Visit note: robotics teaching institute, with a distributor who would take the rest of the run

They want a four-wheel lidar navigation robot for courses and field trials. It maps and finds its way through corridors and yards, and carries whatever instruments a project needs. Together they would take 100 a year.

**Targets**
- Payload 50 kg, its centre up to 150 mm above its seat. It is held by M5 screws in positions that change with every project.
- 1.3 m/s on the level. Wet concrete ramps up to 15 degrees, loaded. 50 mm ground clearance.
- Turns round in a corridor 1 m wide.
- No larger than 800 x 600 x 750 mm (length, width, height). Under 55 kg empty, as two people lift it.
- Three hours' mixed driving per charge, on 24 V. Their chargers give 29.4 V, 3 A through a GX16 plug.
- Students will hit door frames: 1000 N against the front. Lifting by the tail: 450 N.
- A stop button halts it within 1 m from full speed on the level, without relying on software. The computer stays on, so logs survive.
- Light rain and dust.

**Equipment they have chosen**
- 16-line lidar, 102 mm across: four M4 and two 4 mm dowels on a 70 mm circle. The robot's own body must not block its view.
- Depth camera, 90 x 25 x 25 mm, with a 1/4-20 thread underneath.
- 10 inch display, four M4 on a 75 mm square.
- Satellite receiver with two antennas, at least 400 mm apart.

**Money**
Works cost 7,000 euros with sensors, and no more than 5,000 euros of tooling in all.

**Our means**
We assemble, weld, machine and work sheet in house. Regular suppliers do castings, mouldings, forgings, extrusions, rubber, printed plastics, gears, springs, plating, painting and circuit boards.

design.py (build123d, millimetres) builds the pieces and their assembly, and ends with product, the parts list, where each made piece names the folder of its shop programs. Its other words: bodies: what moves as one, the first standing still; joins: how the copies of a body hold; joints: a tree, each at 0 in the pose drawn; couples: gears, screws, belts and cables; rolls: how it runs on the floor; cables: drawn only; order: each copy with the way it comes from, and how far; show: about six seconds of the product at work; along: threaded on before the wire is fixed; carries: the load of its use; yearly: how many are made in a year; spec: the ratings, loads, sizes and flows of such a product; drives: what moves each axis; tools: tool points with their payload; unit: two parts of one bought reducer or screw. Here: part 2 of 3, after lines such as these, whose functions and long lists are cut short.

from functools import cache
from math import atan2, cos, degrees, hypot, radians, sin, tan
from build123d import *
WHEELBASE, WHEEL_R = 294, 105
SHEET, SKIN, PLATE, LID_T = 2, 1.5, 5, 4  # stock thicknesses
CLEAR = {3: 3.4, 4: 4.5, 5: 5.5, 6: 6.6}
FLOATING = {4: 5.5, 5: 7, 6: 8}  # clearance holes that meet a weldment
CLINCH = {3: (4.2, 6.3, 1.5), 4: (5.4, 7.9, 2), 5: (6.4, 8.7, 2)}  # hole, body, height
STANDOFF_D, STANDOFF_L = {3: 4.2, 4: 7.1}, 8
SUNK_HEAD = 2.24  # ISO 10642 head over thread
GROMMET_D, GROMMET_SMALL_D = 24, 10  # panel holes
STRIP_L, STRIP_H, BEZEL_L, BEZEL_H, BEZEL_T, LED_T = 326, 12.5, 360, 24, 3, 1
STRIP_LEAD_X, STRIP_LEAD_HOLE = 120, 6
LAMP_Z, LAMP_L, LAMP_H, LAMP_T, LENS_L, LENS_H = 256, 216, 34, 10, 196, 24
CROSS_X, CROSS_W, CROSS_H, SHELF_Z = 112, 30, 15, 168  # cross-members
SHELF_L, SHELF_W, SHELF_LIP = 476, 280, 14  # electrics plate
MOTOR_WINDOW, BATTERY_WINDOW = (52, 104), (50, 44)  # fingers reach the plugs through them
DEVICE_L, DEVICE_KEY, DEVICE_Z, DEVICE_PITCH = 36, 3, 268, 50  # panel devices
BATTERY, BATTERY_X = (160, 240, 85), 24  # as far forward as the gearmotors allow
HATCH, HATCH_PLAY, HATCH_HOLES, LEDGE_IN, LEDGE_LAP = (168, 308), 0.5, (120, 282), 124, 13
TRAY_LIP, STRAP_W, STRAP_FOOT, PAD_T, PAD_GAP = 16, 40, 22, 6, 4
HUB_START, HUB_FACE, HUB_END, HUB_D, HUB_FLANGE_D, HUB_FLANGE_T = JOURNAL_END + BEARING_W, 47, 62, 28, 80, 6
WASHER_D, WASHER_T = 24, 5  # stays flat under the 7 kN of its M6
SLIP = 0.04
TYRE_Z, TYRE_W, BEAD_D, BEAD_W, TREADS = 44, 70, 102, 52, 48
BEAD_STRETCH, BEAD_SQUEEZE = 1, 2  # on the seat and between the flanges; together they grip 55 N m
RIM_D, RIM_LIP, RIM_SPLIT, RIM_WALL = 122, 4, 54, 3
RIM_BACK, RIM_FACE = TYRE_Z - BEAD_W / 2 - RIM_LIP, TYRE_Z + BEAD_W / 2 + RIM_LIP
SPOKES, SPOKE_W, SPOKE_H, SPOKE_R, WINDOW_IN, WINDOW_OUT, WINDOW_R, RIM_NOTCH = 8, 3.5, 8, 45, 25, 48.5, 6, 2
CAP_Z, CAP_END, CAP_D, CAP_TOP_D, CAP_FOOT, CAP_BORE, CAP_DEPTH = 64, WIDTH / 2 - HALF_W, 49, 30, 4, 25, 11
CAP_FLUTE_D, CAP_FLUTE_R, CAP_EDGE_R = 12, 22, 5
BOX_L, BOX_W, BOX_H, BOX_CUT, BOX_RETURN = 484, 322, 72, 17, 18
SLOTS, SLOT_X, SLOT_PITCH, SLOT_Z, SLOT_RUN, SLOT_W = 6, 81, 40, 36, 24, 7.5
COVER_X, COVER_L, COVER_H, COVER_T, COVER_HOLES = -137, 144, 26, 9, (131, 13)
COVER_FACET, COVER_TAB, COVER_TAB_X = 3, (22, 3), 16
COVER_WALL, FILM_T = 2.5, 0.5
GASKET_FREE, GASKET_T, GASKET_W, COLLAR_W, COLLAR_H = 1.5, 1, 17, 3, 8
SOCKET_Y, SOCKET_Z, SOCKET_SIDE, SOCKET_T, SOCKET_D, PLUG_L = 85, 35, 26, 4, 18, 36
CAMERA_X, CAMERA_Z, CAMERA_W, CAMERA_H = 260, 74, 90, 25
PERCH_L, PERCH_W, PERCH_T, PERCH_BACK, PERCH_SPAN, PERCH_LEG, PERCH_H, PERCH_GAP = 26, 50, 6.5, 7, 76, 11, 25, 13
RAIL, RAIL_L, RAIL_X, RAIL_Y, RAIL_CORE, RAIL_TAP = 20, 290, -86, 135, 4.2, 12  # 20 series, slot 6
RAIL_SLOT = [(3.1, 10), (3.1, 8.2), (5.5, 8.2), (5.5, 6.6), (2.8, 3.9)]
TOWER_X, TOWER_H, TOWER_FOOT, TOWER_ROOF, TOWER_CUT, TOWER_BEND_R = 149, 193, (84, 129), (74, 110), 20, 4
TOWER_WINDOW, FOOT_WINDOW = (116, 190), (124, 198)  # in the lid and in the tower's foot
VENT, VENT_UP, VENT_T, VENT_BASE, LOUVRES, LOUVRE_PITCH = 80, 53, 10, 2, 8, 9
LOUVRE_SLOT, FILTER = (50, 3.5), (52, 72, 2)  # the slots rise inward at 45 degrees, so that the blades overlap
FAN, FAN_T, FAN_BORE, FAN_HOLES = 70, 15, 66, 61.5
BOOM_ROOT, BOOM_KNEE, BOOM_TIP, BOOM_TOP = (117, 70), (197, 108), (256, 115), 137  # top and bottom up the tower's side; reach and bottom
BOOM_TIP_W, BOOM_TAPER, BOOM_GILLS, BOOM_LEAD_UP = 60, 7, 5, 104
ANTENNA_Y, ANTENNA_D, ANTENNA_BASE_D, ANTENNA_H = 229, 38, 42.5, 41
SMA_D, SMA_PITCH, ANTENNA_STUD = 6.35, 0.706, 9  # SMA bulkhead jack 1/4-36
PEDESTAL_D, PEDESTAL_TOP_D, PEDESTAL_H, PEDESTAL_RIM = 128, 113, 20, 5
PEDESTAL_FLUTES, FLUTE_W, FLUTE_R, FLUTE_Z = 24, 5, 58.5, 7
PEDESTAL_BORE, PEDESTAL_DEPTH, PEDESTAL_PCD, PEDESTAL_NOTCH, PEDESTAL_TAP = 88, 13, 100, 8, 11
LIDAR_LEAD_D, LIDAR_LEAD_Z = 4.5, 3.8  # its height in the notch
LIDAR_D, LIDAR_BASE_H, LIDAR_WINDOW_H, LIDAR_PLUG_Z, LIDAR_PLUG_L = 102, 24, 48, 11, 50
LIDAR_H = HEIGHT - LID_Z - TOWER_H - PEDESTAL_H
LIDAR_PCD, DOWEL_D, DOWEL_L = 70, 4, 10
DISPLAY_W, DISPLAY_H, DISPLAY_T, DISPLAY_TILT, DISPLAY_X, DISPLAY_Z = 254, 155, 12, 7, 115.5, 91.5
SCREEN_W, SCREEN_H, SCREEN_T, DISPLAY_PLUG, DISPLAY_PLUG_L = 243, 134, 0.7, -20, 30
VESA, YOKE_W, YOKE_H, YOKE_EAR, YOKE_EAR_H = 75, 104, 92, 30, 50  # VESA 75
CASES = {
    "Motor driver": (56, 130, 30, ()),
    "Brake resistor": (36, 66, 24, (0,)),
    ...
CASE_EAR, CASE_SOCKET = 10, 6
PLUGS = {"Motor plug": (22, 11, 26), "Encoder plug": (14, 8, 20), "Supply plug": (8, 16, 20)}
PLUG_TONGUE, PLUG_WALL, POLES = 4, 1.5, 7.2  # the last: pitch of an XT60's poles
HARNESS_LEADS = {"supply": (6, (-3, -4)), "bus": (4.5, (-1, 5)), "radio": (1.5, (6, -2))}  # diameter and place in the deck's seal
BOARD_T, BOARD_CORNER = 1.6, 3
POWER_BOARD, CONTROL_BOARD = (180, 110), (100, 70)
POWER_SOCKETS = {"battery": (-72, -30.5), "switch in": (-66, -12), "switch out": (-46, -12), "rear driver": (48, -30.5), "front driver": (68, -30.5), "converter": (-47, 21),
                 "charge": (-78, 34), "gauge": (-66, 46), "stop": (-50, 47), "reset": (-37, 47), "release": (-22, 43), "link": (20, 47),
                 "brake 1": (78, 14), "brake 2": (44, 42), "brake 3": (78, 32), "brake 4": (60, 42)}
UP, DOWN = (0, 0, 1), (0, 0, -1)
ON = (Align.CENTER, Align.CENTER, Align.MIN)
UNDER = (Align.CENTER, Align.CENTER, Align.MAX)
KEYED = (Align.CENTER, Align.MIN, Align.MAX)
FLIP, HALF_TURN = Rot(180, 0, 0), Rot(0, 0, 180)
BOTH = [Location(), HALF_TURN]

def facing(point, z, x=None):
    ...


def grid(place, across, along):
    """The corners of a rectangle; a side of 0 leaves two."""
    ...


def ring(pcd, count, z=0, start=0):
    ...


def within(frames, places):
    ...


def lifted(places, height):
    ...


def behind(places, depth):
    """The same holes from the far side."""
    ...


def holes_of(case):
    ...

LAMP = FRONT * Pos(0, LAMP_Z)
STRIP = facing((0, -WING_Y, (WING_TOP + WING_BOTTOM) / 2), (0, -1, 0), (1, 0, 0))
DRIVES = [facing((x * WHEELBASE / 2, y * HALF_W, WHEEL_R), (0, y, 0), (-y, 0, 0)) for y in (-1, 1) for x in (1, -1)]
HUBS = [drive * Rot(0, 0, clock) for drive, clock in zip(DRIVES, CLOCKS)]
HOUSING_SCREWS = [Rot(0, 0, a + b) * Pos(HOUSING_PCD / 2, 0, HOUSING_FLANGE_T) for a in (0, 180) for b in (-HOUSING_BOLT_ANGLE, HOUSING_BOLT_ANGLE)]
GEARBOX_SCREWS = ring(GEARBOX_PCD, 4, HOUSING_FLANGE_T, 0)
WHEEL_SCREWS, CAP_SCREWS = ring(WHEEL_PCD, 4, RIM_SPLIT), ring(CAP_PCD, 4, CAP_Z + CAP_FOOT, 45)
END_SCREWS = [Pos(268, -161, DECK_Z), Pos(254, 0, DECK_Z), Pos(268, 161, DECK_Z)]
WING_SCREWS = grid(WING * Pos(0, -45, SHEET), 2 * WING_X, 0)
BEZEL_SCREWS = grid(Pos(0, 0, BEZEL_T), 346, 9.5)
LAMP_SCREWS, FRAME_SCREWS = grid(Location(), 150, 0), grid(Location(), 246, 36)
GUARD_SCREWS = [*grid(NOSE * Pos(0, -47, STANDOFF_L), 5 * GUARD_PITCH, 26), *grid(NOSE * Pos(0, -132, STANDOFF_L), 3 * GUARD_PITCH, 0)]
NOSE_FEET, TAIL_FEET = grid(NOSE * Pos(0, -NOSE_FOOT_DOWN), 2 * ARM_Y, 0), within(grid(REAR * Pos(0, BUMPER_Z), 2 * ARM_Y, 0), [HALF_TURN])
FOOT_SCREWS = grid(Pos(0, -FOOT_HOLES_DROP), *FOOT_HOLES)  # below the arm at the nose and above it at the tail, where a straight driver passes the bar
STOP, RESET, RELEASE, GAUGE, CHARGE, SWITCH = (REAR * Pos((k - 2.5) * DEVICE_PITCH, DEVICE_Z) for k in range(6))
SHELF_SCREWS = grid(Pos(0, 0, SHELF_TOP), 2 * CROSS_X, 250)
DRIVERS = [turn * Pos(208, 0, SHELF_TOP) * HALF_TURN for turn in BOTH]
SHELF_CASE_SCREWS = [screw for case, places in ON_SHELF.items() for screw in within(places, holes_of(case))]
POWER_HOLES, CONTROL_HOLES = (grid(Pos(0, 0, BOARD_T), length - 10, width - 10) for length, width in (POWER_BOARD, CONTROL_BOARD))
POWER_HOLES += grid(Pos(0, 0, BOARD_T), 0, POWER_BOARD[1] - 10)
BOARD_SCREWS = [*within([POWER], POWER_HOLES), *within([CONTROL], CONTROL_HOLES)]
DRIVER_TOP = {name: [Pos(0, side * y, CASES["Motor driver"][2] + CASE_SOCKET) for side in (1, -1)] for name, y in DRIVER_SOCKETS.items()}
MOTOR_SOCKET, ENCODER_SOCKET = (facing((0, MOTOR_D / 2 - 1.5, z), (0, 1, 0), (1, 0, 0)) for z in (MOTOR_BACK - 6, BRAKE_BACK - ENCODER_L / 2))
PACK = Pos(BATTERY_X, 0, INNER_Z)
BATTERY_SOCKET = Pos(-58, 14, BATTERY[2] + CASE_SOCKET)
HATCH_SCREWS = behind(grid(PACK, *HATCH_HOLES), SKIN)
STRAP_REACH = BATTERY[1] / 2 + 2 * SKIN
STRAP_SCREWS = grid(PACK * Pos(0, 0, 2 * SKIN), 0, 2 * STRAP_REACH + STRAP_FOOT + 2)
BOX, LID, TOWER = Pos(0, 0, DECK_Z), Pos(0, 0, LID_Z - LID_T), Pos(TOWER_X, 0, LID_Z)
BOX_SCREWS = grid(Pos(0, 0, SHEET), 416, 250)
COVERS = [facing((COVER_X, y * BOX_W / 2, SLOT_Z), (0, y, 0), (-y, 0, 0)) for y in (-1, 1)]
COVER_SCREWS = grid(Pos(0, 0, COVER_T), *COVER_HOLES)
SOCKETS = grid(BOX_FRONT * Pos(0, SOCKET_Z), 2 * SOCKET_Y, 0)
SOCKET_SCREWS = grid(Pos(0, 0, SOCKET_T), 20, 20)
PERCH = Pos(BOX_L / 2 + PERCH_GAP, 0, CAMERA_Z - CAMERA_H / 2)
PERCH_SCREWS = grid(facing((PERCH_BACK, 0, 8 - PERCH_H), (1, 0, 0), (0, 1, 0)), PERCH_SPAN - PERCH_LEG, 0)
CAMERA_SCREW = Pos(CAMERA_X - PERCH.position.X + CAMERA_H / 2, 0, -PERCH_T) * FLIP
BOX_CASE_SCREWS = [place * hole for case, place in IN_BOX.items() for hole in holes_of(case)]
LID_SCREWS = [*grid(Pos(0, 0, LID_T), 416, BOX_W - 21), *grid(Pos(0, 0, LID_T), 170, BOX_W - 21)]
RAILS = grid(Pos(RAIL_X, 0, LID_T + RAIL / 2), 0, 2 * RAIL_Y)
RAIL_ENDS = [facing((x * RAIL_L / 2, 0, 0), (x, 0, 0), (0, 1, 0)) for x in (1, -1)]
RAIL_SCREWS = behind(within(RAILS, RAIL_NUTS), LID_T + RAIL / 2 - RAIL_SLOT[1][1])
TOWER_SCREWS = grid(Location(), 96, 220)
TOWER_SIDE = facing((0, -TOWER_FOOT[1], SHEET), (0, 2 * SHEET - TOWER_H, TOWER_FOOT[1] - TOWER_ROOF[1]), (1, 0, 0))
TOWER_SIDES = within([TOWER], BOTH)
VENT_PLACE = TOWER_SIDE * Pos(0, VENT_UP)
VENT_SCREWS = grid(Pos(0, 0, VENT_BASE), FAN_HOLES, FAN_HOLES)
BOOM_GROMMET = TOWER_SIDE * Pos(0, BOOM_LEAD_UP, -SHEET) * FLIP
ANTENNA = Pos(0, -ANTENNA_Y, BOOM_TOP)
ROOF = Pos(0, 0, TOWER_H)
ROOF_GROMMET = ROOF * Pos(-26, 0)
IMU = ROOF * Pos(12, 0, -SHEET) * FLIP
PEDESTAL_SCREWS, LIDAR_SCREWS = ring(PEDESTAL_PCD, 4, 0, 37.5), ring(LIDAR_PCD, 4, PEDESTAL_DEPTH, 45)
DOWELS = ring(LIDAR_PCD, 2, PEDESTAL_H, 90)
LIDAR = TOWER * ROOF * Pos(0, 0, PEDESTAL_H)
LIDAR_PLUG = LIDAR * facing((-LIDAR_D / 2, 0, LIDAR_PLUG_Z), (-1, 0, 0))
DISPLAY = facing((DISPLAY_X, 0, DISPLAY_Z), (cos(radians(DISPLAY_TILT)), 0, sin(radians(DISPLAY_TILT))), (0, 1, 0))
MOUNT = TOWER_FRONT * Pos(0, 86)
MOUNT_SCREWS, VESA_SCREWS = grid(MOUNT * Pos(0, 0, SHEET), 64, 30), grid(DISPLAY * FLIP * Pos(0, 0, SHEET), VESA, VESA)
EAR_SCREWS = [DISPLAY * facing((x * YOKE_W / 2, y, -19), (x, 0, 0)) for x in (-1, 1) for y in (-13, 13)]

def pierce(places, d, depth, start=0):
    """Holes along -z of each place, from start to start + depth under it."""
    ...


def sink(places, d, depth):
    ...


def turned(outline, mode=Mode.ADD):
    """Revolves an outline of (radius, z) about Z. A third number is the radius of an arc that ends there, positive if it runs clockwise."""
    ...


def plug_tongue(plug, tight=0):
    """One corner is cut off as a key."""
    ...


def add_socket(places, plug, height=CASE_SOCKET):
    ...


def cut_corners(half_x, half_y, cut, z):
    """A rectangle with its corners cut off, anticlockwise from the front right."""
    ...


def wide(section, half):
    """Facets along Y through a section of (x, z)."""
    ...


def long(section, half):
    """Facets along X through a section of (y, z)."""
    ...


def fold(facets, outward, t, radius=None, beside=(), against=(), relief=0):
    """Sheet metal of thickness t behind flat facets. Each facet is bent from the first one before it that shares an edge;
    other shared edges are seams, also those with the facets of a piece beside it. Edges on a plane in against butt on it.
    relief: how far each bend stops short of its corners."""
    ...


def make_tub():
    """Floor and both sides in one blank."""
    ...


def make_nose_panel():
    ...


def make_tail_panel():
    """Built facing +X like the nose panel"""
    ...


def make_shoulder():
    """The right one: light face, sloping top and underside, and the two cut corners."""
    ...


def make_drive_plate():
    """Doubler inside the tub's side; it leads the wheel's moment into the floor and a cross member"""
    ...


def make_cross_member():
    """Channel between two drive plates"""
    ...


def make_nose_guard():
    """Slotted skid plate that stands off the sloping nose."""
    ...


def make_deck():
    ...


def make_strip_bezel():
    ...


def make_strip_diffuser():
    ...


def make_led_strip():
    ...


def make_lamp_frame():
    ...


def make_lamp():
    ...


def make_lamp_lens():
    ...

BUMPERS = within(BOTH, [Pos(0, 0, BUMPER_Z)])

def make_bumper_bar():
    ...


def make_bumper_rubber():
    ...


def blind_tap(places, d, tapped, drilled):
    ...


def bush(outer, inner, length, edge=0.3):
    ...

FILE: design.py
# ---------------------------------------------------------------- wheel
def make_tyre():
    """Foam-filled, with a block tread; drawn free, about its middle plane."""
    bead, lip, half, pitch = (BEAD_D - BEAD_STRETCH) / 2, RIM_D / 2 + 0.5, TYRE_W / 2, 360 / TREADS
    heel, rib = (BEAD_W + BEAD_SQUEEZE) / 2, WHEEL_R - 20
    with BuildPart() as block:
        with BuildSketch(Plane.XZ):
            with BuildLine():
                Polyline((bead, 0), (bead, heel), (lip, heel), (lip, half - 6))
                ThreePointArc((lip, half - 6), (72, half - 2), (rib - 2, half - 1.2))
                Polyline((rib - 2, half - 1.2), (rib - 1, half), (rib + 1, half), (rib + 2, half - 1.5), (WHEEL_R - 11, half - 5), (WHEEL_R - 5.5, half - 10),
                         (WHEEL_R - 2.2, 17), (WHEEL_R, 6), (WHEEL_R, 0), (bead, 0))
            make_face()
            with Locations((WHEEL_R, 6), (WHEEL_R - 2, 17)):
                Rectangle(6, 2.5, mode=Mode.SUBTRACT)
            mirror(about=Plane.XZ)
        revolve(axis=Axis.Z, revolution_arc=pitch)
        with Locations(*[Rot(0, 0, pitch / 2) * Pos(WHEEL_R - 4.5, 0, s * (half - 7)) * Rot(0, -s * 35, 0) for s in (-1, 1)]):
            Box(10, 4.5, 26, mode=Mode.SUBTRACT)
        with Locations(*[Rot(0, 0, pitch / 2) * Pos(WHEEL_R, 0, z) * Rot(lean, 0, 0) for z, lean in ((-11.5, -30), (0, 30), (11.5, -30))]):
            Box(5.5, 2.5, 12, mode=Mode.SUBTRACT)
    skin = [face for face in block.faces() if not (face.geom_type == GeomType.PLANE and face.area > 1000)]
    return Solid(Shell([face.rotate(Axis.Z, k * pitch) for k in range(TREADS) for face in skin]))


BEAD_R, BARREL_R, BARREL_END = BEAD_D / 2, BEAD_D / 2 - RIM_WALL, RIM_FACE - RIM_LIP
RIM_INNER_OUTSIDE = [(RIM_D / 2 - 1, RIM_BACK), (RIM_D / 2, RIM_BACK + 1), (RIM_D / 2, RIM_BACK + RIM_LIP - 0.5), (RIM_D / 2 - 0.5, RIM_BACK + RIM_LIP), (BEAD_R, RIM_BACK + RIM_LIP),
                     (BEAD_R, BARREL_END - 1), (BEAD_R - 1, BARREL_END)]
RIM_INNER_BACK = [(BARREL_R + 1, RIM_BACK), (BARREL_R, RIM_BACK + 1), (BARREL_R, HUB_FACE - 2), (BARREL_R - 2, HUB_FACE), (HUB_D / 2 + 1, HUB_FACE), (HUB_D / 2, HUB_FACE + 1), (HUB_D / 2, RIM_SPLIT)]
RIM_INNER_FRONT = [(BARREL_R + 0.5, BARREL_END), (BARREL_R, BARREL_END - 0.5), (BARREL_R, RIM_SPLIT + 2), (BARREL_R - 2, RIM_SPLIT), (HUB_D / 2, RIM_SPLIT)]
RIM_OUTER_OUTSIDE = [(WINDOW_IN - 1.5, RIM_SPLIT), (WINDOW_IN - 1, RIM_SPLIT + 0.5), (WINDOW_IN - 1, CAP_Z - SPOKE_H), (BARREL_R - 0.1, BARREL_END - 5), (BARREL_R - 0.1, BARREL_END),
                     (RIM_D / 2 - 0.5, BARREL_END), (RIM_D / 2, BARREL_END + 0.5), (RIM_D / 2, RIM_FACE - 1), (RIM_D / 2 - 1, RIM_FACE)]
RIM_OUTER_DISH = [(WINDOW_OUT + 0.5, RIM_FACE), (WINDOW_IN + 0.5, CAP_Z, SPOKE_R), (HUB_D / 2, CAP_Z), (HUB_D / 2, RIM_SPLIT + 0.5), (HUB_D / 2 + 0.5, RIM_SPLIT)]
RIM_NOTCHES = ring(RIM_D, SPOKES, RIM_FACE, 180 / SPOKES)


def make_inner_rim():
    with BuildPart() as rim:
        turned(RIM_INNER_OUTSIDE + RIM_INNER_FRONT[:-1] + RIM_INNER_BACK[::-1])
        pierce(WHEEL_SCREWS, CLEAR[6], RIM_SPLIT - HUB_FACE)
        pierce(CAP_SCREWS, 4, RIM_SPLIT - HUB_FACE, CAP_Z + CAP_FOOT - RIM_SPLIT)
    return rim.part


def rim_window():
    """One opening between two spokes, about +X."""
    reach, half = 2 * WINDOW_OUT, radians(180 / SPOKES)
    apex = SPOKE_W / 2 / sin(half)
    with BuildSketch() as window:
        Polygon((apex, 0), (apex + reach, -reach * tan(half)), (apex + reach, reach * tan(half)), align=None)
        Circle(WINDOW_OUT, mode=Mode.INTERSECT)
        Circle(WINDOW_IN, mode=Mode.SUBTRACT)
        fillet(window.vertices(), WINDOW_R)
    return window.sketch


def make_outer_rim():
    with BuildPart() as rim:
        turned(RIM_OUTER_OUTSIDE + RIM_OUTER_DISH)
        with BuildSketch(Plane.XY.offset(RIM_SPLIT)):
            with PolarLocations(0, SPOKES):
                add(rim_window())
        extrude(amount=RIM_FACE - RIM_SPLIT, mode=Mode.SUBTRACT)
        pierce(CAP_SCREWS, CLEAR[4], CAP_Z - RIM_SPLIT, CAP_FOOT)
        pierce(RIM_NOTCHES, RIM_NOTCH, RIM_LIP)
    return rim.part


CAP_OUTSIDE = [(CAP_TOP_D / 2 - 3, CAP_END), (CAP_TOP_D / 2 + 1, CAP_END - 2, CAP_EDGE_R), (CAP_D / 2, CAP_Z + CAP_FOOT), (CAP_D / 2, CAP_Z)]


def make_centre_cap():
    with BuildPart() as cap:
        turned([*CAP_OUTSIDE, (CAP_BORE / 2, CAP_Z), (CAP_BORE / 2, CAP_Z + CAP_DEPTH), (0, CAP_Z + CAP_DEPTH), (0, CAP_END)])
        with BuildSketch(Plane.XY.offset(CAP_Z + CAP_FOOT)):
            with PolarLocations(CAP_FLUTE_R + 2, SPOKES):
                SlotCenterToCenter(4, CAP_FLUTE_D)
        extrude(amount=CAP_END - CAP_Z, mode=Mode.SUBTRACT)
        pierce(CAP_SCREWS, CLEAR[4], CAP_FOOT)
    return cap.part


# ---------------------------------------------------------------- battery and chassis electrics
STRAP_RISE = BATTERY[2] + PAD_GAP + SKIN


def on_pack(places):
    return within([PACK.inverse()], places)


def make_battery_tray():
    """The hatch, flush in the floor, with a lip at both long sides of the pack."""
    half_x, half_y, lip_y = HATCH[0] / 2 - HATCH_PLAY, HATCH[1] / 2 - HATCH_PLAY, LEDGE_IN - 2
    end = [(half_x, lip_y), (half_x - 4, lip_y), (half_x - 4, half_y), (4 - half_x, half_y), (4 - half_x, lip_y), (-half_x, lip_y)]
    with BuildPart() as tray:
        fold([[(s * x, s * y, -SKIN) for s in (1, -1) for x, y in end], *[wide([(s * half_x, -SKIN), (s * half_x, TRAY_LIP)], lip_y)[0] for s in (1, -1)]], DOWN, SKIN)
        pierce(on_pack(HATCH_SCREWS), FLOATING[4], SKIN)
    return tray.part


def make_battery_ledge():
    """Across the left end of the hatch; it carries the hatch's nuts and a stud of the strap."""
    with BuildPart() as ledge:
        with BuildSketch():
            with Locations((0, LEDGE_IN)):
                RectangleRounded(HATCH[0] + 2 * LEDGE_LAP, HATCH[1] / 2 + LEDGE_LAP - LEDGE_IN, 3, align=(Align.CENTER, Align.MIN))
        extrude(amount=SKIN)
        pierce(on_pack(HATCH_SCREWS[1::2]), CLINCH[4][0], SKIN, SKIN)
        pierce(on_pack(STRAP_SCREWS[1:]), 5, SKIN, SKIN)
    return ledge.part


def make_battery():
    """Charged in place. With the robot on blocks it comes down with the hatch, far enough to unplug it or change its fuse."""
    with BuildPart() as pack:
        with BuildSketch():
            RectangleRounded(*BATTERY[:2], 8)
        extrude(amount=BATTERY[2])
        fillet(pack.edges().group_by(Axis.Z)[-1], 3)
        add_socket([BATTERY_SOCKET], "Supply plug")  # XT60
        with Locations((BATTERY_SOCKET.position.X, -50, BATTERY[2])):  # the main fuse's cap
            Box(18, 40, 12, align=ON)
    return pack.part


def make_battery_strap():
    half = [(STRAP_REACH, STRAP_RISE), (STRAP_REACH, 2 * SKIN), (STRAP_REACH + STRAP_FOOT, 2 * SKIN)]
    with BuildPart() as strap:
        fold([*long([(-STRAP_REACH, STRAP_RISE), half[0]], STRAP_W / 2), *long(half, STRAP_W / 2), *long([(-y, z) for y, z in half], STRAP_W / 2)], UP, SKIN)
        pierce(on_pack(STRAP_SCREWS), FLOATING[5], SKIN)
    return strap.part


def make_battery_pad():
    """Foam, drawn free; the strap squeezes it by a third."""
    with BuildPart() as pad:
        Box(STRAP_W - 4, BATTERY[1] - 20, PAD_T, align=UNDER)
    return pad.part


def make_electrics_plate():
    with BuildPart() as plate:
        lip, floor, other = long([(-SHELF_W / 2, SHELF_Z + SHELF_LIP), (-SHELF_W / 2, SHELF_Z), (SHELF_W / 2, SHELF_Z), (SHELF_W / 2, SHELF_Z + SHELF_LIP)], SHELF_L / 2)
        fold([floor, lip, other], DOWN, SHEET)
        pierce(SHELF_SCREWS, FLOATING[4], SHEET)
        pierce(SHELF_CASE_SCREWS, CLINCH[3][0], SHEET, SHEET)
        pierce(BOARD_SCREWS, STANDOFF_D[3], STANDOFF_L, BOARD_T)
        with BuildSketch(Plane.XY.offset(SHELF_Z)):
            with GridLocations(WHEELBASE, 0, 2, 1):
                RectangleRounded(*MOTOR_WINDOW, 8)
            with Locations(tuple((PACK * BATTERY_SOCKET).position)[:2]):
                RectangleRounded(*BATTERY_WINDOW, 8)
        extrude(amount=SHEET, mode=Mode.SUBTRACT)
    return plate.part


def bare_board(size, holes):
    with BuildPart() as board:
        with BuildSketch():
            RectangleRounded(*size, BOARD_CORNER)
        extrude(amount=BOARD_T)
        pierce(holes, 3.2, BOARD_T)
    return board.part


def make_power_board():
    with BuildPart() as board:
        add(bare_board(POWER_BOARD, POWER_HOLES))
        pierce([Pos(*POWER_SOCKETS[stud], BOARD_T) for stud in ("switch in", "switch out")], 4.3, BOARD_T)  # under the M4 terminals
    return board.part


def make_control_board():
    return bare_board(CONTROL_BOARD, CONTROL_HOLES)


def make_case(case, fins=0):
    """A bought electronics unit on its flange, with its sockets toward +X."""
    depth, width, height, sockets = CASES[case]
    with BuildPart() as unit:
        with BuildSketch():
            RectangleRounded(depth, width, 3)
        extrude(amount=height)
        Box(depth - 6, width + 2 * CASE_EAR, SHEET, align=ON)
        pierce(holes_of(case), CLEAR[3], SHEET)
        for y in sockets:
            with Locations((depth / 2, y, height / 2)):
                Box(2 * CASE_SOCKET, 10, 8)
        if fins:
            with Locations((0, 0, height)), GridLocations(0, (width - 16) / fins, 1, fins):
                Box(depth, 5, 5, align=UNDER, mode=Mode.SUBTRACT)
    return unit.part


def make_motor_driver():
    """Its sockets face up."""
    with BuildPart() as driver:
        add(make_case("Motor driver"))
        with Locations((0, 0, CASES["Motor driver"][2])), GridLocations(36, 0, 2, 1), GridLocations(6, 0, 2, 1):
            Box(3, CASES["Motor driver"][1], 8, align=UNDER, mode=Mode.SUBTRACT)
        add_socket(DRIVER_TOP["motor"], "Motor plug")
        add_socket(DRIVER_TOP["encoder"], "Encoder plug")
        add_socket(DRIVER_TOP["supply"][:1], "Supply plug")
        with Locations(DRIVER_TOP["bus"][0], DRIVER_TOP["resistor"][0]):
            Box(12, 8, CASE_SOCKET, align=UNDER)
    return driver.part


def make_plug(plug):
    with BuildPart() as body:
        Box(*PLUGS[plug], align=ON)
        chamfer(body.edges().group_by(Axis.Z)[-1], 0.5)
        extrude(plug_tongue(plug, SLIP), -PLUG_TONGUE)
        chamfer(body.edges().group_by(Axis.Z)[0], 0.3)
    return body.part


def panel_device(head, barrel, length, keyed=False):
    """A head outline on a threaded barrel, with terminals behind."""
    with BuildPart() as device:
        turned([(0, -length), (barrel / 2 - 2, -length), (barrel / 2 - 2, -14), (barrel / 2, -14), (barrel / 2, 0), *head, (0, head[-1][1])])
        if keyed:
            Box(DEVICE_KEY, barrel / 2 + 1.5, SKIN - 0.2, align=KEYED)
    return device.part


def make_stop_button():
    return panel_device([(15, 0), (15, 10), (10, 11), (10, 18), (20, 20), (20, 26), (14, 30)], 22, DEVICE_L, keyed=True)


def make_rotary_switch():
    with BuildPart() as switch:
        add(panel_device([(15, 0), (15, 8), (12, 10)], 22, DEVICE_L, keyed=True))
        with Locations((0, 0, 10)):
            Box(7, 24, 12, align=ON)
    return switch.part


def make_reset_button():
    return panel_device([(14.5, 0), (14.5, 7), (11, 8), (11, 6)], 22, DEVICE_L)


def make_battery_gauge():
    return panel_device([(14.5, 0), (14.5, 3), (13, 4)], 22, DEVICE_L)


def make_charge_socket():
    return panel_device([(9.5, 0), (9.5, 2), (8, 2), (8, 8)], 16, DEVICE_L)


def make_grommet(d, grip):
    with BuildPart() as grommet:
        turned([(d / 2 - 1.5, 1.5), (d / 2 + 2.5, 1.5), (d / 2 + 2.5, 0), (d / 2, 0), (d / 2, -grip), (d / 2 + 0.5, -grip), (d / 2 - 0.5, -grip - 2), (d / 2 - 1.5, -grip - 2)])
    return grommet.part


def make_harness_seal():
    """Slit, so that it closes round leads that have their plugs."""
    with BuildPart() as seal:
        add(make_grommet(GROMMET_D, SHEET))
        with Locations((0, 0, 1.5)):
            Cylinder(GROMMET_D / 2 - 1.5, SHEET + 3.5, align=UNDER)
        for d, at in HARNESS_LEADS.values():
            pierce([Pos(*at, 1.5)], d, SHEET + 3.5)
    return seal.part


def make_lead_bush():
    """Grips a light strip's lead; flush outside, so that the strip lies flat."""
    with BuildPart() as part:
        turned([(1.5, 0), (STRIP_LEAD_HOLE / 2, 0), (STRIP_LEAD_HOLE / 2, -SKIN), (5, -SKIN), (5, -4), (1.5, -4)])
    return part.part


def make_film_antenna():
    """Behind a nylon side cover, since the tub and the box shield the radios."""
    with BuildPart() as film:
        Box(90, 12, FILM_T, align=UNDER)
    return film.part


# ---------------------------------------------------------------- equipment box
def make_equipment_box():
    low, high = (cut_corners(BOX_L / 2, BOX_W / 2, BOX_CUT, z) for z in (0, BOX_H))
    inner = cut_corners(BOX_L / 2 - BOX_RETURN, BOX_W / 2 - BOX_RETURN, 6, BOX_H)
    walls = [[low[k - 1], low[k], high[k], high[k - 1]] for k in range(8)]
    returns = [[high[k - 1], high[k], inner[k], inner[k - 1]] for k in range(1, 8, 2)]
    with BuildPart() as box:
        fold([low, *walls, *returns], DOWN, SHEET, relief=1)
        with BuildSketch(Plane.XZ):
            with Locations((SLOT_X, SLOT_Z)), GridLocations(SLOT_PITCH, 0, SLOTS, 1):
                SlotCenterToCenter(hypot(SLOT_RUN, SLOT_RUN), SLOT_W, rotation=-45)
            with Locations((COVER_X, SLOT_Z)):
                RectangleRounded(COVER_L - 32, COVER_H - 8, 3)  # air outlet beside the computer
        extrude(amount=BOX_W, both=True, mode=Mode.SUBTRACT)
        pierce(within(COVERS, COVER_SCREWS), CLINCH[4][0], SHEET, COVER_T)
        pierce(SOCKETS, SOCKET_D + 0.5, SHEET)
        pierce(within(SOCKETS, SOCKET_SCREWS), CLINCH[3][0], SHEET, SOCKET_T)
        pierce(within([PERCH], PERCH_SCREWS), CLINCH[4][0], SHEET, PERCH_BACK + PERCH_GAP)
        pierce(within([Pos(0, 0, BOX_H)], LID_SCREWS), CLINCH[3][0], SHEET, LID_T)
        pierce(BOX_SCREWS, CLEAR[5], SHEET)
        pierce(BOX_CASE_SCREWS, STANDOFF_D[3], STANDOFF_L, SHEET)
        with BuildSketch():  # the box lifts off over the harness
            with Locations((60, 0)):
                RectangleRounded(260, 130, 15)
        extrude(amount=SHEET, mode=Mode.SUBTRACT)
    return box.part


def make_slot_backing():
    with BuildPart() as backing:
        with BuildSketch():
            RectangleRounded(SLOTS * SLOT_PITCH + 8, SLOT_RUN + 20, 3)
        extrude(amount=-SHEET)
    return backing.part


def make_side_cover():
    """A hood over the air outlet, with a drip tab; it is open underneath"""
    hollow, top = COVER_L - 28, COVER_H / 2
    with BuildPart() as cover:
        with BuildSketch():
            RectangleRounded(COVER_L, COVER_H, 2)
        extrude(amount=COVER_T)
        chamfer(cover.edges().group_by(Axis.Z)[-1], 1)
        with BuildSketch(Plane.YZ):
            Polygon((top - COVER_FACET, COVER_T), (top, COVER_T - COVER_FACET), (top, COVER_T), align=None)
        extrude(amount=hollow / 2, both=True, mode=Mode.SUBTRACT)
        with Locations((0, -COVER_WALL)):
            Box(hollow, COVER_H, COVER_T - COVER_WALL, align=ON, mode=Mode.SUBTRACT)
        with Locations((COVER_TAB_X, -top, COVER_T - COVER_WALL)):
            Box(*COVER_TAB, COVER_WALL - 1, align=(Align.CENTER, Align.MAX, Align.MIN))
        pierce(COVER_SCREWS, CLEAR[4], COVER_T)
    return cover.part


def lid_outline():
    with BuildSketch() as outline:
        Polygon(*cut_corners(BOX_L / 2 - 1, BOX_W / 2 - 1, BOX_CUT, 0), align=None)
        fillet(outline.vertices(), 4)
    return outline.sketch


def make_lid():
    with BuildPart() as lid:
        with BuildSketch():
            add(lid_outline())
            with Locations((TOWER_X, 0)):
                RectangleRounded(*TOWER_WINDOW, 10, mode=Mode.SUBTRACT)
        extrude(amount=LID_T)
        sink(LID_SCREWS, 3, LID_T)
        pierce(RAIL_SCREWS, CLEAR[5], LID_T)
        pierce(within([Pos(TOWER_X, 0, LID_T)], TOWER_SCREWS), CLEAR[5], LID_T)
    return lid.part


def make_lid_gasket():
    """Closed-cell foam, drawn free; the lid's screws squeeze it by a third, with more force than the payload's weight"""
    with BuildPart() as gasket:
        with BuildSketch():
            add(lid_outline())
            RectangleRounded(BOX_L - 2 - 2 * GASKET_W, BOX_W - 2 - 2 * GASKET_W, 15, mode=Mode.SUBTRACT)
        extrude(amount=GASKET_FREE)
        pierce(lifted(LID_SCREWS, GASKET_FREE - LID_T), CLEAR[4], GASKET_FREE)
    return gasket.part


def make_window_collar():
    """Stands round the lid's window; water inside the tower runs off under the tower's foot"""
    with BuildPart() as collar:
        with BuildSketch():
            RectangleRounded(*(side + 2 * COLLAR_W for side in TOWER_WINDOW), 10 + COLLAR_W)
            RectangleRounded(*TOWER_WINDOW, 10, mode=Mode.SUBTRACT)
        extrude(amount=COLLAR_H)
    return collar.part


def rail_section():
    with BuildSketch() as section:
        RectangleRounded(RAIL, RAIL, 1.5)
        with PolarLocations(0, 4):
            Polygon(*RAIL_SLOT[::-1], *[(-x, y) for x, y in RAIL_SLOT], align=None, mode=Mode.SUBTRACT)
        Circle(RAIL_CORE / 2, mode=Mode.SUBTRACT)
    return section.sketch


def make_rail():
    with BuildPart() as rail:
        extrude(Plane.YZ * rail_section(), RAIL_L / 2, both=True)
        pierce(RAIL_ENDS, 5, RAIL_TAP)
    return rail.part


def make_rail_end():
    with BuildPart() as end:
        with BuildSketch():
            RectangleRounded(RAIL, RAIL, 1.5)
        extrude(amount=PLATE)
        sink([Pos(0, 0, PLATE)], 5, PLATE)
    return end.part


def make_slot_nut():
    """Sliding nut for slot 6"""
    half = [(2.9, -1), (2.9, 0), (5, 0), (5, 1.6), (3.2, 3.4)]
    with BuildPart() as nut:
        with BuildSketch(Plane.YZ):
            Polygon(*half, *[(-y, z) for y, z in half[::-1]], align=None)
        extrude(amount=5, both=True)
        Hole(2.5)
    return nut.part


def make_panel_socket():
    with BuildPart() as socket:
        with BuildSketch():
            RectangleRounded(SOCKET_SIDE, SOCKET_SIDE, 3)
        extrude(amount=SOCKET_T)
        turned([(0, -16), (SOCKET_D / 2, -16), (SOCKET_D / 2, 10), (0, 10)])
        pierce([Pos(0, 0, 10)], 10, 8)
        pierce(SOCKET_SCREWS, CLEAR[3], SOCKET_T)
        with BuildSketch(Plane.YZ):
            Polygon((12, 0), (18, 0), (24, 12), (24, 18), (15, 36), (11, 36), (16, 14), (12, SOCKET_T), align=None)
        extrude(amount=6, both=True)
        with Locations(facing((0, 19, 24), (0, 18, 9), (1, 0, 0))):
            Cylinder(11, 4, align=UNDER)
    return socket.part


def make_panel_plug():
    with BuildPart() as plug:
        turned([(0, 2), (5, 2), (5, 15), (6, 15), (6, 24), (3.5, PLUG_L), (0, PLUG_L)])
    return plug.part


def make_plug_ring():
    return bush(16, 10, 5, 1)


def perch_shelf():
    with BuildSketch() as shelf:
        Rectangle(PERCH_BACK, PERCH_SPAN, align=(Align.MIN, Align.CENTER))
        Rectangle(PERCH_L, PERCH_W, align=(Align.MIN, Align.CENTER))
        fillet([v for v in shelf.vertices() if v.X == PERCH_BACK and abs(v.Y) == PERCH_W / 2], 4.5)
    return shelf.sketch


def make_camera_bracket():
    with BuildPart() as bracket:
        extrude(perch_shelf(), PERCH_T, dir=DOWN)
        with Locations(*grid(Pos(PERCH_BACK / 2, 0), 0, PERCH_SPAN - PERCH_LEG)):
            Box(PERCH_BACK, PERCH_LEG, PERCH_H, align=UNDER)
        pierce(PERCH_SCREWS, CLEAR[4], PERCH_BACK)
        pierce([CAMERA_SCREW], CLEAR[6], PERCH_T)
    return bracket.part


def make_camera_spacer():
    with BuildPart() as spacer:
        with BuildSketch(Plane.YZ):
            with Locations((0, -PERCH_H / 2)):
                RectangleRounded(PERCH_SPAN, PERCH_H, 2)
                RectangleRounded(PERCH_SPAN - 2 * PERCH_LEG - 4, PERCH_H - 8, 3, mode=Mode.SUBTRACT)
        extrude(amount=-PERCH_GAP)
        pierce(PERCH_SCREWS, CLEAR[4], PERCH_GAP, PERCH_BACK)
    return spacer.part


def make_camera():
    with BuildPart() as camera:
        with BuildSketch():
            SlotOverall(CAMERA_W, CAMERA_H)
        extrude(amount=CAMERA_H)
        fillet(camera.edges().filter_by(Plane.XY), 1.2)
        with BuildSketch(Plane.XY.offset(CAMERA_H)):
            SlotOverall(CAMERA_W - 5, CAMERA_H - 5)
        extrude(amount=-1.5, mode=Mode.SUBTRACT)
        with BuildSketch(Plane.XY.offset(CAMERA_H - 8)):  # seam of the front shell
            SlotOverall(CAMERA_W + 2, CAMERA_H + 2)
            SlotOverall(CAMERA_W - 0.8, CAMERA_H - 0.8, mode=Mode.SUBTRACT)
        extrude(amount=0.5, mode=Mode.SUBTRACT)
        pierce([facing((0, -CAMERA_H / 2, CAMERA_H / 2), (0, -1, 0))], 6.35, 8)  # 1/4-20 tripod thread
    return camera.part


def make_camera_glass():
    with BuildPart() as glass:
        with BuildSketch():
            SlotOverall(CAMERA_W - 5, CAMERA_H - 5)
        extrude(amount=1.5)
        for x, d in ((-32, 9), (-12, 14), (17, 9), (32, 11)):
            pierce([Pos(x, 0, 1.5)], d, 0.7)
    return glass.part


# ---------------------------------------------------------------- tower
TOWER_LOW, TOWER_HIGH = cut_corners(*TOWER_FOOT, TOWER_CUT, SHEET), cut_corners(*TOWER_ROOF, TOWER_CUT, TOWER_H - SHEET)
TOWER_FACETS = [[TOWER_LOW[k - 1], TOWER_LOW[k], TOWER_HIGH[k], TOWER_HIGH[k - 1]] for k in (1, 0, 2, 7, 3, 6, 4, 5)]


def make_tower_shell():
    """Front, sides and the four cut corners in one blank."""
    with BuildPart() as shell:
        fold(TOWER_FACETS[:-1], (1, 0, 0), SHEET, TOWER_BEND_R, beside=TOWER_FACETS[-1:], against=[Plane.XY.offset(SHEET)])
        pierce(within(BOTH, [VENT_PLACE]), FAN_BORE, SHEET)
        pierce(within(BOTH, within([VENT_PLACE], VENT_SCREWS)), CLEAR[4], SHEET, VENT_BASE)
        pierce(within(BOTH, [BOOM_GROMMET]), GROMMET_SMALL_D, SHEET)
        pierce(MOUNT_SCREWS, CLINCH[4][0], SHEET, SHEET)
    return shell.part


def make_tower_back():
    with BuildPart() as back:
        fold(TOWER_FACETS[-1:], (-1, 0, 0), SHEET, beside=TOWER_FACETS[-3:-1], against=[Plane.XY.offset(SHEET)])
    return back.part


def tower_outline(half_x, half_y):
    with BuildSketch() as outline:
        Polygon(*cut_corners(half_x, half_y, TOWER_CUT, 0), align=None)
        fillet(outline.vertices(), TOWER_BEND_R + SHEET)
    return outline.sketch


def make_tower_foot():
    with BuildPart() as foot:
        with BuildSketch():
            add(tower_outline(*TOWER_FOOT))
            RectangleRounded(*FOOT_WINDOW, 14, mode=Mode.SUBTRACT)
        extrude(amount=SHEET)
        pierce(lifted(TOWER_SCREWS, SHEET), CLINCH[5][0], SHEET)
    return foot.part


def make_tower_roof():
    with BuildPart() as roof:
        extrude(ROOF * tower_outline(*TOWER_ROOF), -SHEET)
        pierce(within([ROOF], PEDESTAL_SCREWS), CLEAR[4], SHEET)
        pierce(within([IMU], holes_of("Inertial unit")), CLINCH[3][0], SHEET, SHEET)
        pierce([ROOF_GROMMET], GROMMET_D, SHEET)
    return roof.part


def make_antenna_arm():
    """The right one: a hood, open below, that rises from the tower's side."""
    root_top, root_bottom = ((-p.Y, p.Z) for p in ((TOWER_SIDE * Pos(0, up)).position for up in BOOM_ROOT))
    outline = [root_top, (BOOM_KNEE[0], BOOM_TOP), (BOOM_TIP[0], BOOM_TOP), BOOM_TIP, BOOM_KNEE, root_bottom]
    front, rear = ([(s * (BOOM_TIP_W / 2 + (BOOM_TIP[0] - reach) * tan(radians(BOOM_TAPER))), -reach, z) for reach, z in outline] for s in (1, -1))
    with BuildPart() as arm:
        fold([*[[front[k], front[k + 1], rear[k + 1], rear[k]] for k in (1, 0, 2)], front, rear], UP, SHEET, against=[Plane(TOWER_SIDE)])
        with BuildSketch(Plane.YZ):
            with Locations(*[(-187.5 + 13 * k, 119 - 4.8 * k) for k in range(BOOM_GILLS)]):
                SlotOverall(24, 2, rotation=-65)
        extrude(amount=BOOM_TIP_W, both=True, mode=Mode.SUBTRACT)
        pierce([ANTENNA], 6.6, SHEET)
    return arm.part


def make_antenna():
    """Helical RTK antenna on a bulkhead SMA jack."""
    r, base = ANTENNA_D / 2, ANTENNA_BASE_D / 2
    with BuildPart() as antenna:
        turned([(0, -ANTENNA_STUD), (SMA_D / 2, -ANTENNA_STUD), (SMA_D / 2, 0), (base - 1.5, 0), (base, 3), (base, 14), (r, 17), (r, ANTENNA_H - 1), (r - 1, ANTENNA_H), (0, ANTENNA_H)])
    return antenna.part


def make_louvre():
    first = -LOUVRES * LOUVRE_PITCH / 2 + 2
    teeth = [p for k in range(LOUVRES) for p in ((first + k * LOUVRE_PITCH, VENT_T - 4), (first + k * LOUVRE_PITCH, VENT_T), (first + k * LOUVRE_PITCH + 1.5, VENT_T))]
    (width, height), run = LOUVRE_SLOT, VENT_T - 4 - FILTER[2]
    with BuildPart() as louvre:
        with BuildSketch(Plane.YZ):
            Polygon((VENT / 2, 0), (-VENT / 2, 0), (-VENT / 2, VENT_T), *teeth[2:], (VENT / 2, VENT_T - 4), align=None)
        extrude(amount=VENT / 2, both=True)
        with BuildSketch(Plane.YZ):
            with Locations(*[(first + k * LOUVRE_PITCH, VENT_T - 4) for k in range(1, LOUVRES)]):
                Polygon((0, 0), (run, -run), (run - height, -run), (-height - run, run), (0, run), align=None)
        extrude(amount=width / 2, both=True, mode=Mode.SUBTRACT)
        Box(*FILTER, align=ON, mode=Mode.SUBTRACT)
        pierce(VENT_SCREWS, CLEAR[4], VENT_BASE)
        pierce(VENT_SCREWS, 8.2, VENT_T, -VENT_T)
    return louvre.part


def make_filter_mat():
    """Cut a little large, so that it stays in its louvre"""
    with BuildPart() as mat:
        Box(FILTER[0] + 0.4, FILTER[1] + 0.4, FILTER[2], align=ON)
    return mat.part


def make_fan():
    """Each draws air in through its louvre."""
    with BuildPart() as fan:
        with BuildSketch():
            RectangleRounded(FAN, FAN, 4)
            Circle(FAN_BORE / 2, mode=Mode.SUBTRACT)
            Circle(14)
        extrude(amount=FAN_T)
        with PolarLocations(0, 2):
            Box(FAN - 2, 3, 2, align=ON, rotation=(0, 0, 45))
            Box(FAN - 2, 3, 2, align=ON, rotation=(0, 0, -45))
        with Locations(*[place * Rot(30, 0, 0) for place in ring(43, 7, FAN_T / 2 + 1)]):
            Box(19, 12, 1)
        pierce(lifted(VENT_SCREWS, FAN_T - VENT_BASE), CLEAR[4], FAN_T)
    return fan.part


PEDESTAL_OUTSIDE = [(PEDESTAL_D / 2, 0), (PEDESTAL_D / 2, PEDESTAL_RIM), (PEDESTAL_TOP_D / 2, PEDESTAL_H)]
PEDESTAL_DRILLED = PEDESTAL_TAP + 2.5

def make_lidar_pedestal():
    with BuildPart() as pedestal:
        turned([*PEDESTAL_OUTSIDE, (0, PEDESTAL_H), (0, PEDESTAL_DEPTH), (PEDESTAL_BORE / 2, PEDESTAL_DEPTH), (PEDESTAL_BORE / 2, 0)])
        with BuildSketch(Plane.XY.offset(FLUTE_Z)):
            with PolarLocations(FLUTE_R + 5, PEDESTAL_FLUTES, 180 / PEDESTAL_FLUTES):
                SlotCenterToCenter(10, FLUTE_W)
        extrude(amount=PEDESTAL_H, mode=Mode.SUBTRACT)
        Box(PEDESTAL_D, PEDESTAL_NOTCH, PEDESTAL_NOTCH, align=(Align.MAX, Align.CENTER, Align.MIN), mode=Mode.SUBTRACT)
        blind_tap(behind(PEDESTAL_SCREWS, 0), 4, PEDESTAL_TAP, PEDESTAL_DRILLED)
        pierce(behind(LIDAR_SCREWS, 0), CLEAR[4], PEDESTAL_H)
        pierce(DOWELS, DOWEL_D, PEDESTAL_H - PEDESTAL_DEPTH)
    return pedestal.part


def make_notch_seal():
    """Shuts the pedestal's notch and grips the lidar's lead"""
    with BuildPart() as seal:
        Box(PEDESTAL_NOTCH, PEDESTAL_NOTCH, PEDESTAL_NOTCH, align=ON)
        pierce([facing((PEDESTAL_NOTCH / 2, 0, LIDAR_LEAD_Z), (1, 0, 0))], LIDAR_LEAD_D, PEDESTAL_NOTCH)
    return seal.part


def make_lidar_base():
    with BuildPart() as base:
        Cylinder(LIDAR_D / 2, LIDAR_BASE_H, align=ON)
        with Locations(*[Rot(0, 0, a + b) * Pos(LIDAR_D / 2, 0, 1) for a in range(30, 360, 60) for b in range(-18, 19, 6)]):
            Box(3, 2.5, LIDAR_BASE_H - 3, align=ON, mode=Mode.SUBTRACT)
        with Locations(LIDAR.inverse() * LIDAR_PLUG * Pos(0, 0, -1)):
            Cylinder(6.5, 24, align=ON)
        pierce([Pos(0, 0, LIDAR_BASE_H)], 20.1, 12)
        pierce(behind(LIDAR_SCREWS, PEDESTAL_DEPTH), 4, 8)
        pierce(behind(DOWELS, PEDESTAL_H), DOWEL_D + 0.05, 5)
    return base.part


def make_lidar_window():
    return bush(LIDAR_D - 1, LIDAR_D - 7, LIDAR_WINDOW_H, 0.2)


def make_lidar_cap():
    height = LIDAR_H - LIDAR_BASE_H - LIDAR_WINDOW_H
    with BuildPart() as cap:
        Cylinder(LIDAR_D / 2, height, align=ON)
        fillet(cap.edges().group_by(Axis.Z)[-1], 1.5)
        with Locations(*[Rot(0, 0, a + b) * Pos(LIDAR_D / 2, 0, 2) for a in range(0, 360, 90) for b in range(-15, 16, 6)]):
            Box(4, 2.5, height, align=ON, mode=Mode.SUBTRACT)
    return cap.part


def make_lidar_rotor():
    """Turret with the emitters' and the detectors' lens"""
    with BuildPart() as rotor:
        turned([(0, -11.9), (10, -11.9), (10, 0.5), (44, 0.5), (44, 6), (0, 6)])
        with Locations((0, 0, 6)):
            Box(56, 60, LIDAR_WINDOW_H - 6.5, align=ON)
        with Locations(*grid(facing((28, 0, LIDAR_WINDOW_H / 2), (1, 0, 0), (0, 1, 0)), 28, 0)):
            Cylinder(12, 8, align=ON)
    return rotor.part


def make_lidar_plug():
    with BuildPart() as plug:
        turned([(0, 23), (6.5, 23), (6.5, 32), (4.5, LIDAR_PLUG_L - 6), (6, LIDAR_PLUG_L - 5), (6, LIDAR_PLUG_L - 2), (3.5, LIDAR_PLUG_L), (0, LIDAR_PLUG_L)])
    return plug.part


def make_display():
    """About the middle of its back."""
    with BuildPart() as display:
        with BuildSketch():
            RectangleRounded(DISPLAY_W, DISPLAY_H, 3)
        extrude(amount=DISPLAY_T)
        chamfer(display.edges().filter_by(Plane.XY), 0.8)
        with Locations((0, 2, DISPLAY_T)):
            Box(SCREEN_W + 2, SCREEN_H + 2, SCREEN_T, align=UNDER, mode=Mode.SUBTRACT)
        for y, length, width in ((15, 15, 5.5), (-4, 9, 3.2), (DISPLAY_PLUG, 9, 3.2)):  # HDMI and two USB-C sockets
            with BuildSketch(Plane.YZ.offset(-DISPLAY_W / 2)):
                with Locations((y, DISPLAY_T / 2 - 1)):
                    SlotOverall(length, width)
            extrude(amount=7, mode=Mode.SUBTRACT)
        pierce([facing((x * DISPLAY_W / 2, DISPLAY_H / 2 - 6 - 2.2 * k, DISPLAY_T - 4), (x, 0, 0)) for x in (-1, 1) for k in range(8)], 1.2, 2)  # speakers
        pierce(grid(FLIP, VESA, VESA), 4, 6)
    return display.part


def make_screen():
    with BuildPart() as screen:
        Box(SCREEN_W, SCREEN_H, SCREEN_T, align=UNDER)
    return screen.part


def make_usb_plug():
    with BuildPart() as plug:
        for length, width, start, end in ((9 + SLIP, 3.2 + SLIP, -6, 0), (12, 6.5, 0, DISPLAY_PLUG_L - 9), (7.5, 6, DISPLAY_PLUG_L - 9, DISPLAY_PLUG_L)):
            with BuildSketch(Plane.XY.offset(start)):
                SlotOverall(length, width)
            extrude(amount=end - start)
    return plug.part


def yoke(place, width, height):
    """A channel whose back lies on place and whose ears stand along its +Z."""
    ear_y = min(height, YOKE_EAR_H) / 2
    back, *ears = [[(place * Pos(*p)).position for p in facet] for facet in (
        [(x * width / 2, y * height / 2, 0) for x, y in ((-1, -1), (1, -1), (1, 1), (-1, 1))],
        *[[(x * width / 2, -height / 2, 0), (x * width / 2, height / 2, 0), (x * width / 2, ear_y, YOKE_EAR), (x * width / 2, -ear_y, YOKE_EAR)] for x in (-1, 1)])]
    fold([back, *ears], -Plane(place).z_dir, SHEET)


def make_display_mount():
    """On the tower"""
    with BuildPart() as mount:
        yoke(MOUNT, YOKE_W - 2 * SHEET, YOKE_EAR_H)
        pierce(MOUNT_SCREWS, CLEAR[4], SHEET)
        pierce(EAR_SCREWS, CLINCH[4][0], SHEET, SHEET)
    return mount.part


def make_display_yoke():
    """On the display"""
    with BuildPart() as part:
        yoke(DISPLAY * FLIP, YOKE_W, YOKE_H)
        pierce(VESA_SCREWS, CLEAR[4], SHEET)
        pierce(EAR_SCREWS, CLEAR[4], SHEET)
    return part.part


# ---------------------------------------------------------------- standard parts
@cache
def make_screw(kind, d, length):
    key = {3: 2, 4: 2.5, 5: 3, 6: 4, 6.35: 4}[d]
    if kind == "ISO4762":
        r, top = {3: 2.75, 4: 3.5, 5: 4.25, 6: 5}[d], d
        head = [(d / 2, 0), (r, 0), (r, 0.9 * d), (r - 0.1 * d, d)]
    elif kind == "ISO7380":
        r, top = {3: 2.85, 4: 3.8, 5: 4.75, 6: 5.25, 6.35: 5.5}[d], 0.55 * d
        head = [(d / 2, 0), (r, 0), (r, 0.15 * top), (0.9 * r, 0.4 * top), (0.68 * r, 0.78 * top), (0.62 * key + 0.1, top)]
    else:
        r, top = SUNK_HEAD * d / 2, 0
        head = [(d / 2, d / 2 - r), (r, 0)]
    with BuildPart() as screw:
        turned([(0, -length), (0.38 * d, -length), (d / 2, 0.12 * d - length), *head, (0, top)])
        with BuildSketch(Plane.XY.offset(top)):
            RegularPolygon(key / 2, 6, major_radius=False)
        extrude(amount=-0.35 * d, mode=Mode.SUBTRACT)
    return screw.part


@cache
def make_nut(d, flats, height, collar=0):
    with BuildPart() as nut:
        with BuildSketch():
            RegularPolygon(flats / 2, 6, major_radius=False)
            Circle(d / 2, mode=Mode.SUBTRACT)
        extrude(amount=height)
        if collar:
            turned([(d / 2, height), (flats / 2 - 0.2, height), (flats / 2 - 0.7, height + collar), (d / 2, height + collar)])
    return nut.part


@cache
def make_clinch_nut(d):
    hole, body, height = CLINCH[d]
    with BuildPart() as nut:
        turned([(d / 2, -0.9), (hole / 2, -0.9), (hole / 2, 0), (body / 2, 0), (body / 2, height), (d / 2, height)])
    return nut.part


@cache
def make_round(outer, bore, start, end):
    """Standoffs, inserts, studs and dowels."""
    with BuildPart() as part:
        turned([(bore / 2, start), (outer / 2, start), (outer / 2, end), (bore / 2, end)])
    return part.part


def each(places, piece):
    return [place * piece for place in places]


# ---------------------------------------------------------------- where the fasteners go
STRIPS, VENTS = within(BOTH, [STRIP]), within(TOWER_SIDES, [VENT_PLACE])
DECK_SCREWS, FEET = within(BOTH, END_SCREWS + WING_SCREWS), NOSE_FEET + TAIL_FEET
DOUBLERS = [foot * Pos(0, 0, -SKIN - PLATE / 2) * Rot(0, turn, 0) for foot, turn in zip(FEET, (180, 0, 0, 180))]
PANEL_DEVICES = {"Stop button": STOP, "Reset button": RESET, "Brake release": RELEASE, "Main switch": SWITCH, "Battery gauge": GAUGE}
SCREWS = {
    "Deck screw": ("ISO7380", 5, 8, DECK_SCREWS),
    "Bezel screw": ("ISO7380", 3, 8, within(STRIPS, BEZEL_SCREWS)),
    "Lamp screw": ("ISO7380", 4, 6, behind(within([LAMP], LAMP_SCREWS + FRAME_SCREWS), SKIN)),
    "Guard screw": ("ISO7380", 4, 8, GUARD_SCREWS),
    "Bumper screw": ("ISO7380", 5, 12, lifted(within(FEET, FOOT_SCREWS), PLATE)),
    "Gearbox screw": ("ISO4762", 5, 40, within(DRIVES, GEARBOX_SCREWS)),
    "Housing screw": ("ISO4762", 6, 16, within(DRIVES, HOUSING_SCREWS)),
    "Axle screw": ("ISO4762", 6, 20, lifted(HUBS, HUB_END + WASHER_T)),
    "Wheel screw": ("ISO7380", 6, 14, within(HUBS, WHEEL_SCREWS)),
    "Cap screw": ("ISO7380", 4, 20, within(HUBS, CAP_SCREWS)),
    "Hatch screw": ("ISO7380", 4, 6, HATCH_SCREWS),
    "Plate screw": ("ISO7380", 4, 8, SHELF_SCREWS),
    "Unit screw": ("ISO7380", 3, 8, SHELF_CASE_SCREWS + BOARD_SCREWS),
    "Box screw": ("ISO4762", 5, 8, within([BOX], BOX_SCREWS)),
    "Computer screw": ("ISO7380", 3, 8, within([BOX], BOX_CASE_SCREWS)),
    "Cover screw": ("ISO7380", 4, 14, within([BOX], within(COVERS, COVER_SCREWS))),
    "Socket screw": ("ISO7380", 3, 8, within([BOX], within(SOCKETS, SOCKET_SCREWS))),
    "Bracket screw": ("ISO4762", 4, 25, within([BOX * PERCH], PERCH_SCREWS)),
    "Lid screw": ("ISO10642", 3, 10, within([LID], LID_SCREWS)),
    "Rail screw": ("ISO7380", 5, 8, within([LID], RAIL_SCREWS)),
    "Rail end screw": ("ISO10642", 5, 12, lifted(within([LID], within(RAILS, RAIL_ENDS)), PLATE)),
    "Tower screw": ("ISO4762", 5, 10, behind(within([TOWER], TOWER_SCREWS), LID_T)),
    "Vent screw": ("ISO7380", 4, 25, within(VENTS, VENT_SCREWS)),
    "Pedestal screw": ("ISO4762", 4, 10, behind(within([TOWER * ROOF], PEDESTAL_SCREWS), SHEET)),
    "Lidar screw": ("ISO4762", 4, 12, behind(within([TOWER * ROOF], LIDAR_SCREWS), 0)),
    "Inertial screw": ("ISO7380", 3, 8, within([TOWER * IMU], holes_of("Inertial unit"))),
    "Mount screw": ("ISO7380", 4, 8, within([TOWER], MOUNT_SCREWS)),
    "Display screw": ("ISO7380", 4, 6, within([TOWER], VESA_SCREWS)),
    "Yoke screw": ("ISO7380", 4, 8, within([TOWER], EAR_SCREWS)),
}
# Self-clinching nuts: the screws that they take, the grip, and the sheet that each is pressed into
CLINCH_NUTS = {
    "Deck nut": ("Deck screw", SHEET + SKIN, ["Nose panel-1"] * 3 + ["Shoulder-1"] * 2 + ["Tail panel-1"] * 3 + ["Shoulder-2"] * 2),
    "Bezel nut": ("Bezel screw", BEZEL_T + SKIN, ["Shoulder-1"] * 4 + ["Shoulder-2"] * 4),
    "Hatch nut": ("Hatch screw", 2 * SKIN, ["Battery ledge-2", "Battery ledge-1"] * 2),
    "Plate nut": ("Plate screw", SHEET + SKIN, ["Cross member-1"] * 2 + ["Cross member-2"] * 2),
    "Unit nut": ("Unit screw", 2 * SHEET, ["Electrics plate-1"] * len(SHELF_CASE_SCREWS)),
    "Box nut": ("Box screw", 2 * SHEET, ["Deck-1"] * 4),
    "Cover nut": ("Cover screw", COVER_T + SHEET, ["Equipment box-1"] * 8),
    "Socket nut": ("Socket screw", SOCKET_T + SHEET, ["Equipment box-1"] * 8),
    "Bracket nut": ("Bracket screw", PERCH_BACK + PERCH_GAP + SHEET, ["Equipment box-1"] * 2),
    "Lid nut": ("Lid screw", LID_T + GASKET_T + SHEET, ["Equipment box-1"] * 8),
    "Tower nut": ("Tower screw", LID_T + SHEET, ["Tower foot-1"] * 4),
    "Inertial nut": ("Inertial screw", 2 * SHEET, ["Tower roof-1"] * 2),
    "Mount nut": ("Mount screw", 2 * SHEET, ["Tower shell-1"] * 4),
    "Yoke nut": ("Yoke screw", 2 * SHEET, ["Display mount-1"] * 4),
}
STANDOFFS = {
    "Guard standoff": (4, lifted(GUARD_SCREWS, -STANDOFF_L - SKIN), ["Nose panel-1"] * len(GUARD_SCREWS)),
    "Board standoff": (3, lifted(BOARD_SCREWS, -STANDOFF_L - BOARD_T), ["Electrics plate-1"] * len(BOARD_SCREWS)),
    "Computer standoff": (3, lifted(within([BOX], BOX_CASE_SCREWS), -STANDOFF_L - SHEET), ["Equipment box-1"] * len(BOX_CASE_SCREWS)),
}
INSERTS = behind(within([LAMP], FRAME_SCREWS), 0)
FAN_NUTS = behind(within(VENTS, VENT_SCREWS), VENT_BASE + SHEET + FAN_T)
ANTENNAS = within(TOWER_SIDES, [ANTENNA])
LEAD_BUSHES, FILMS = within(STRIPS, [Pos(STRIP_LEAD_X, 0)]), lifted(within([BOX], COVERS), COVER_T - COVER_WALL)
NOTCH_SEAL = TOWER * ROOF * Pos(-(PEDESTAL_BORE + PEDESTAL_TOP_D) / 4, 0)
# Each gearmotor's plugs, then those at its channel of a driver; the drivers' supply plugs, then the battery's
CHANNELS = [(DRIVERS[k % 2], int(k in (1, 2))) for k in range(4)]
PLUGGED = {**{plug: [*within(DRIVES, [socket]), *[driver * DRIVER_TOP[name][side] for driver, side in CHANNELS]]
              for plug, name, socket in (("Motor plug", "motor", MOTOR_SOCKET), ("Encoder plug", "encoder", ENCODER_SOCKET))},
           "Supply plug": [*within(DRIVERS, DRIVER_TOP["supply"][:1]), PACK * BATTERY_SOCKET]}


def screws(name):
    *size, places = SCREWS[name]
    return each(places, make_screw(*size))


def clinch_places(name):
    screw, grip, sheets = CLINCH_NUTS[name]
    return behind(SCREWS[screw][3][:len(sheets)], grip)


def clinch_nuts(name):
    return each(clinch_places(name), make_clinch_nut(SCREWS[CLINCH_NUTS[name][0]][1]))


def standoffs(name):
    d, places, _ = STANDOFFS[name]
    return each(places, make_round(STANDOFF_D[d], d, 0, STANDOFF_L))


if __name__ == "__main__":
    assembly = Compound(children=[
        Location() * make_tub(),  # Tub-1
        Location() * make_nose_panel(),  # Nose panel-1
        HALF_TURN * make_tail_panel(),  # Tail panel-1
        *each(BOTH, make_shoulder()),  # Shoulder
        *each(lifted(DRIVES, -SKIN), make_drive_plate()),  # Drive plate
        *each(grid(Pos(0, 0, SHELF_Z), 2 * CROSS_X, 0), make_cross_member()),  # Cross member
        *each(within([PACK], BOTH), make_battery_ledge()),  # Battery ledge
        PACK * make_battery_tray(),  # Battery tray-1
        Location() * make_nose_guard(),  # Nose guard-1
        Location() * make_deck(),  # Deck-1
        *each(STRIPS, make_strip_bezel()),  # Strip bezel
        *each(STRIPS, make_led_strip()),  # LED strip
        *each(lifted(STRIPS, LED_T), make_strip_diffuser()),  # Strip diffuser
        LAMP * make_lamp_frame(),  # Lamp frame-1
        LAMP * make_lamp(),  # Lamp-1
        LAMP * Pos(0, 0, LAMP_T - 3) * make_lamp_lens(),  # Lamp lens-1
        *each(BUMPERS, make_bumper_bar()),  # Bumper bar
        *each(BUMPERS, make_bumper_rubber()),  # Bumper rubber
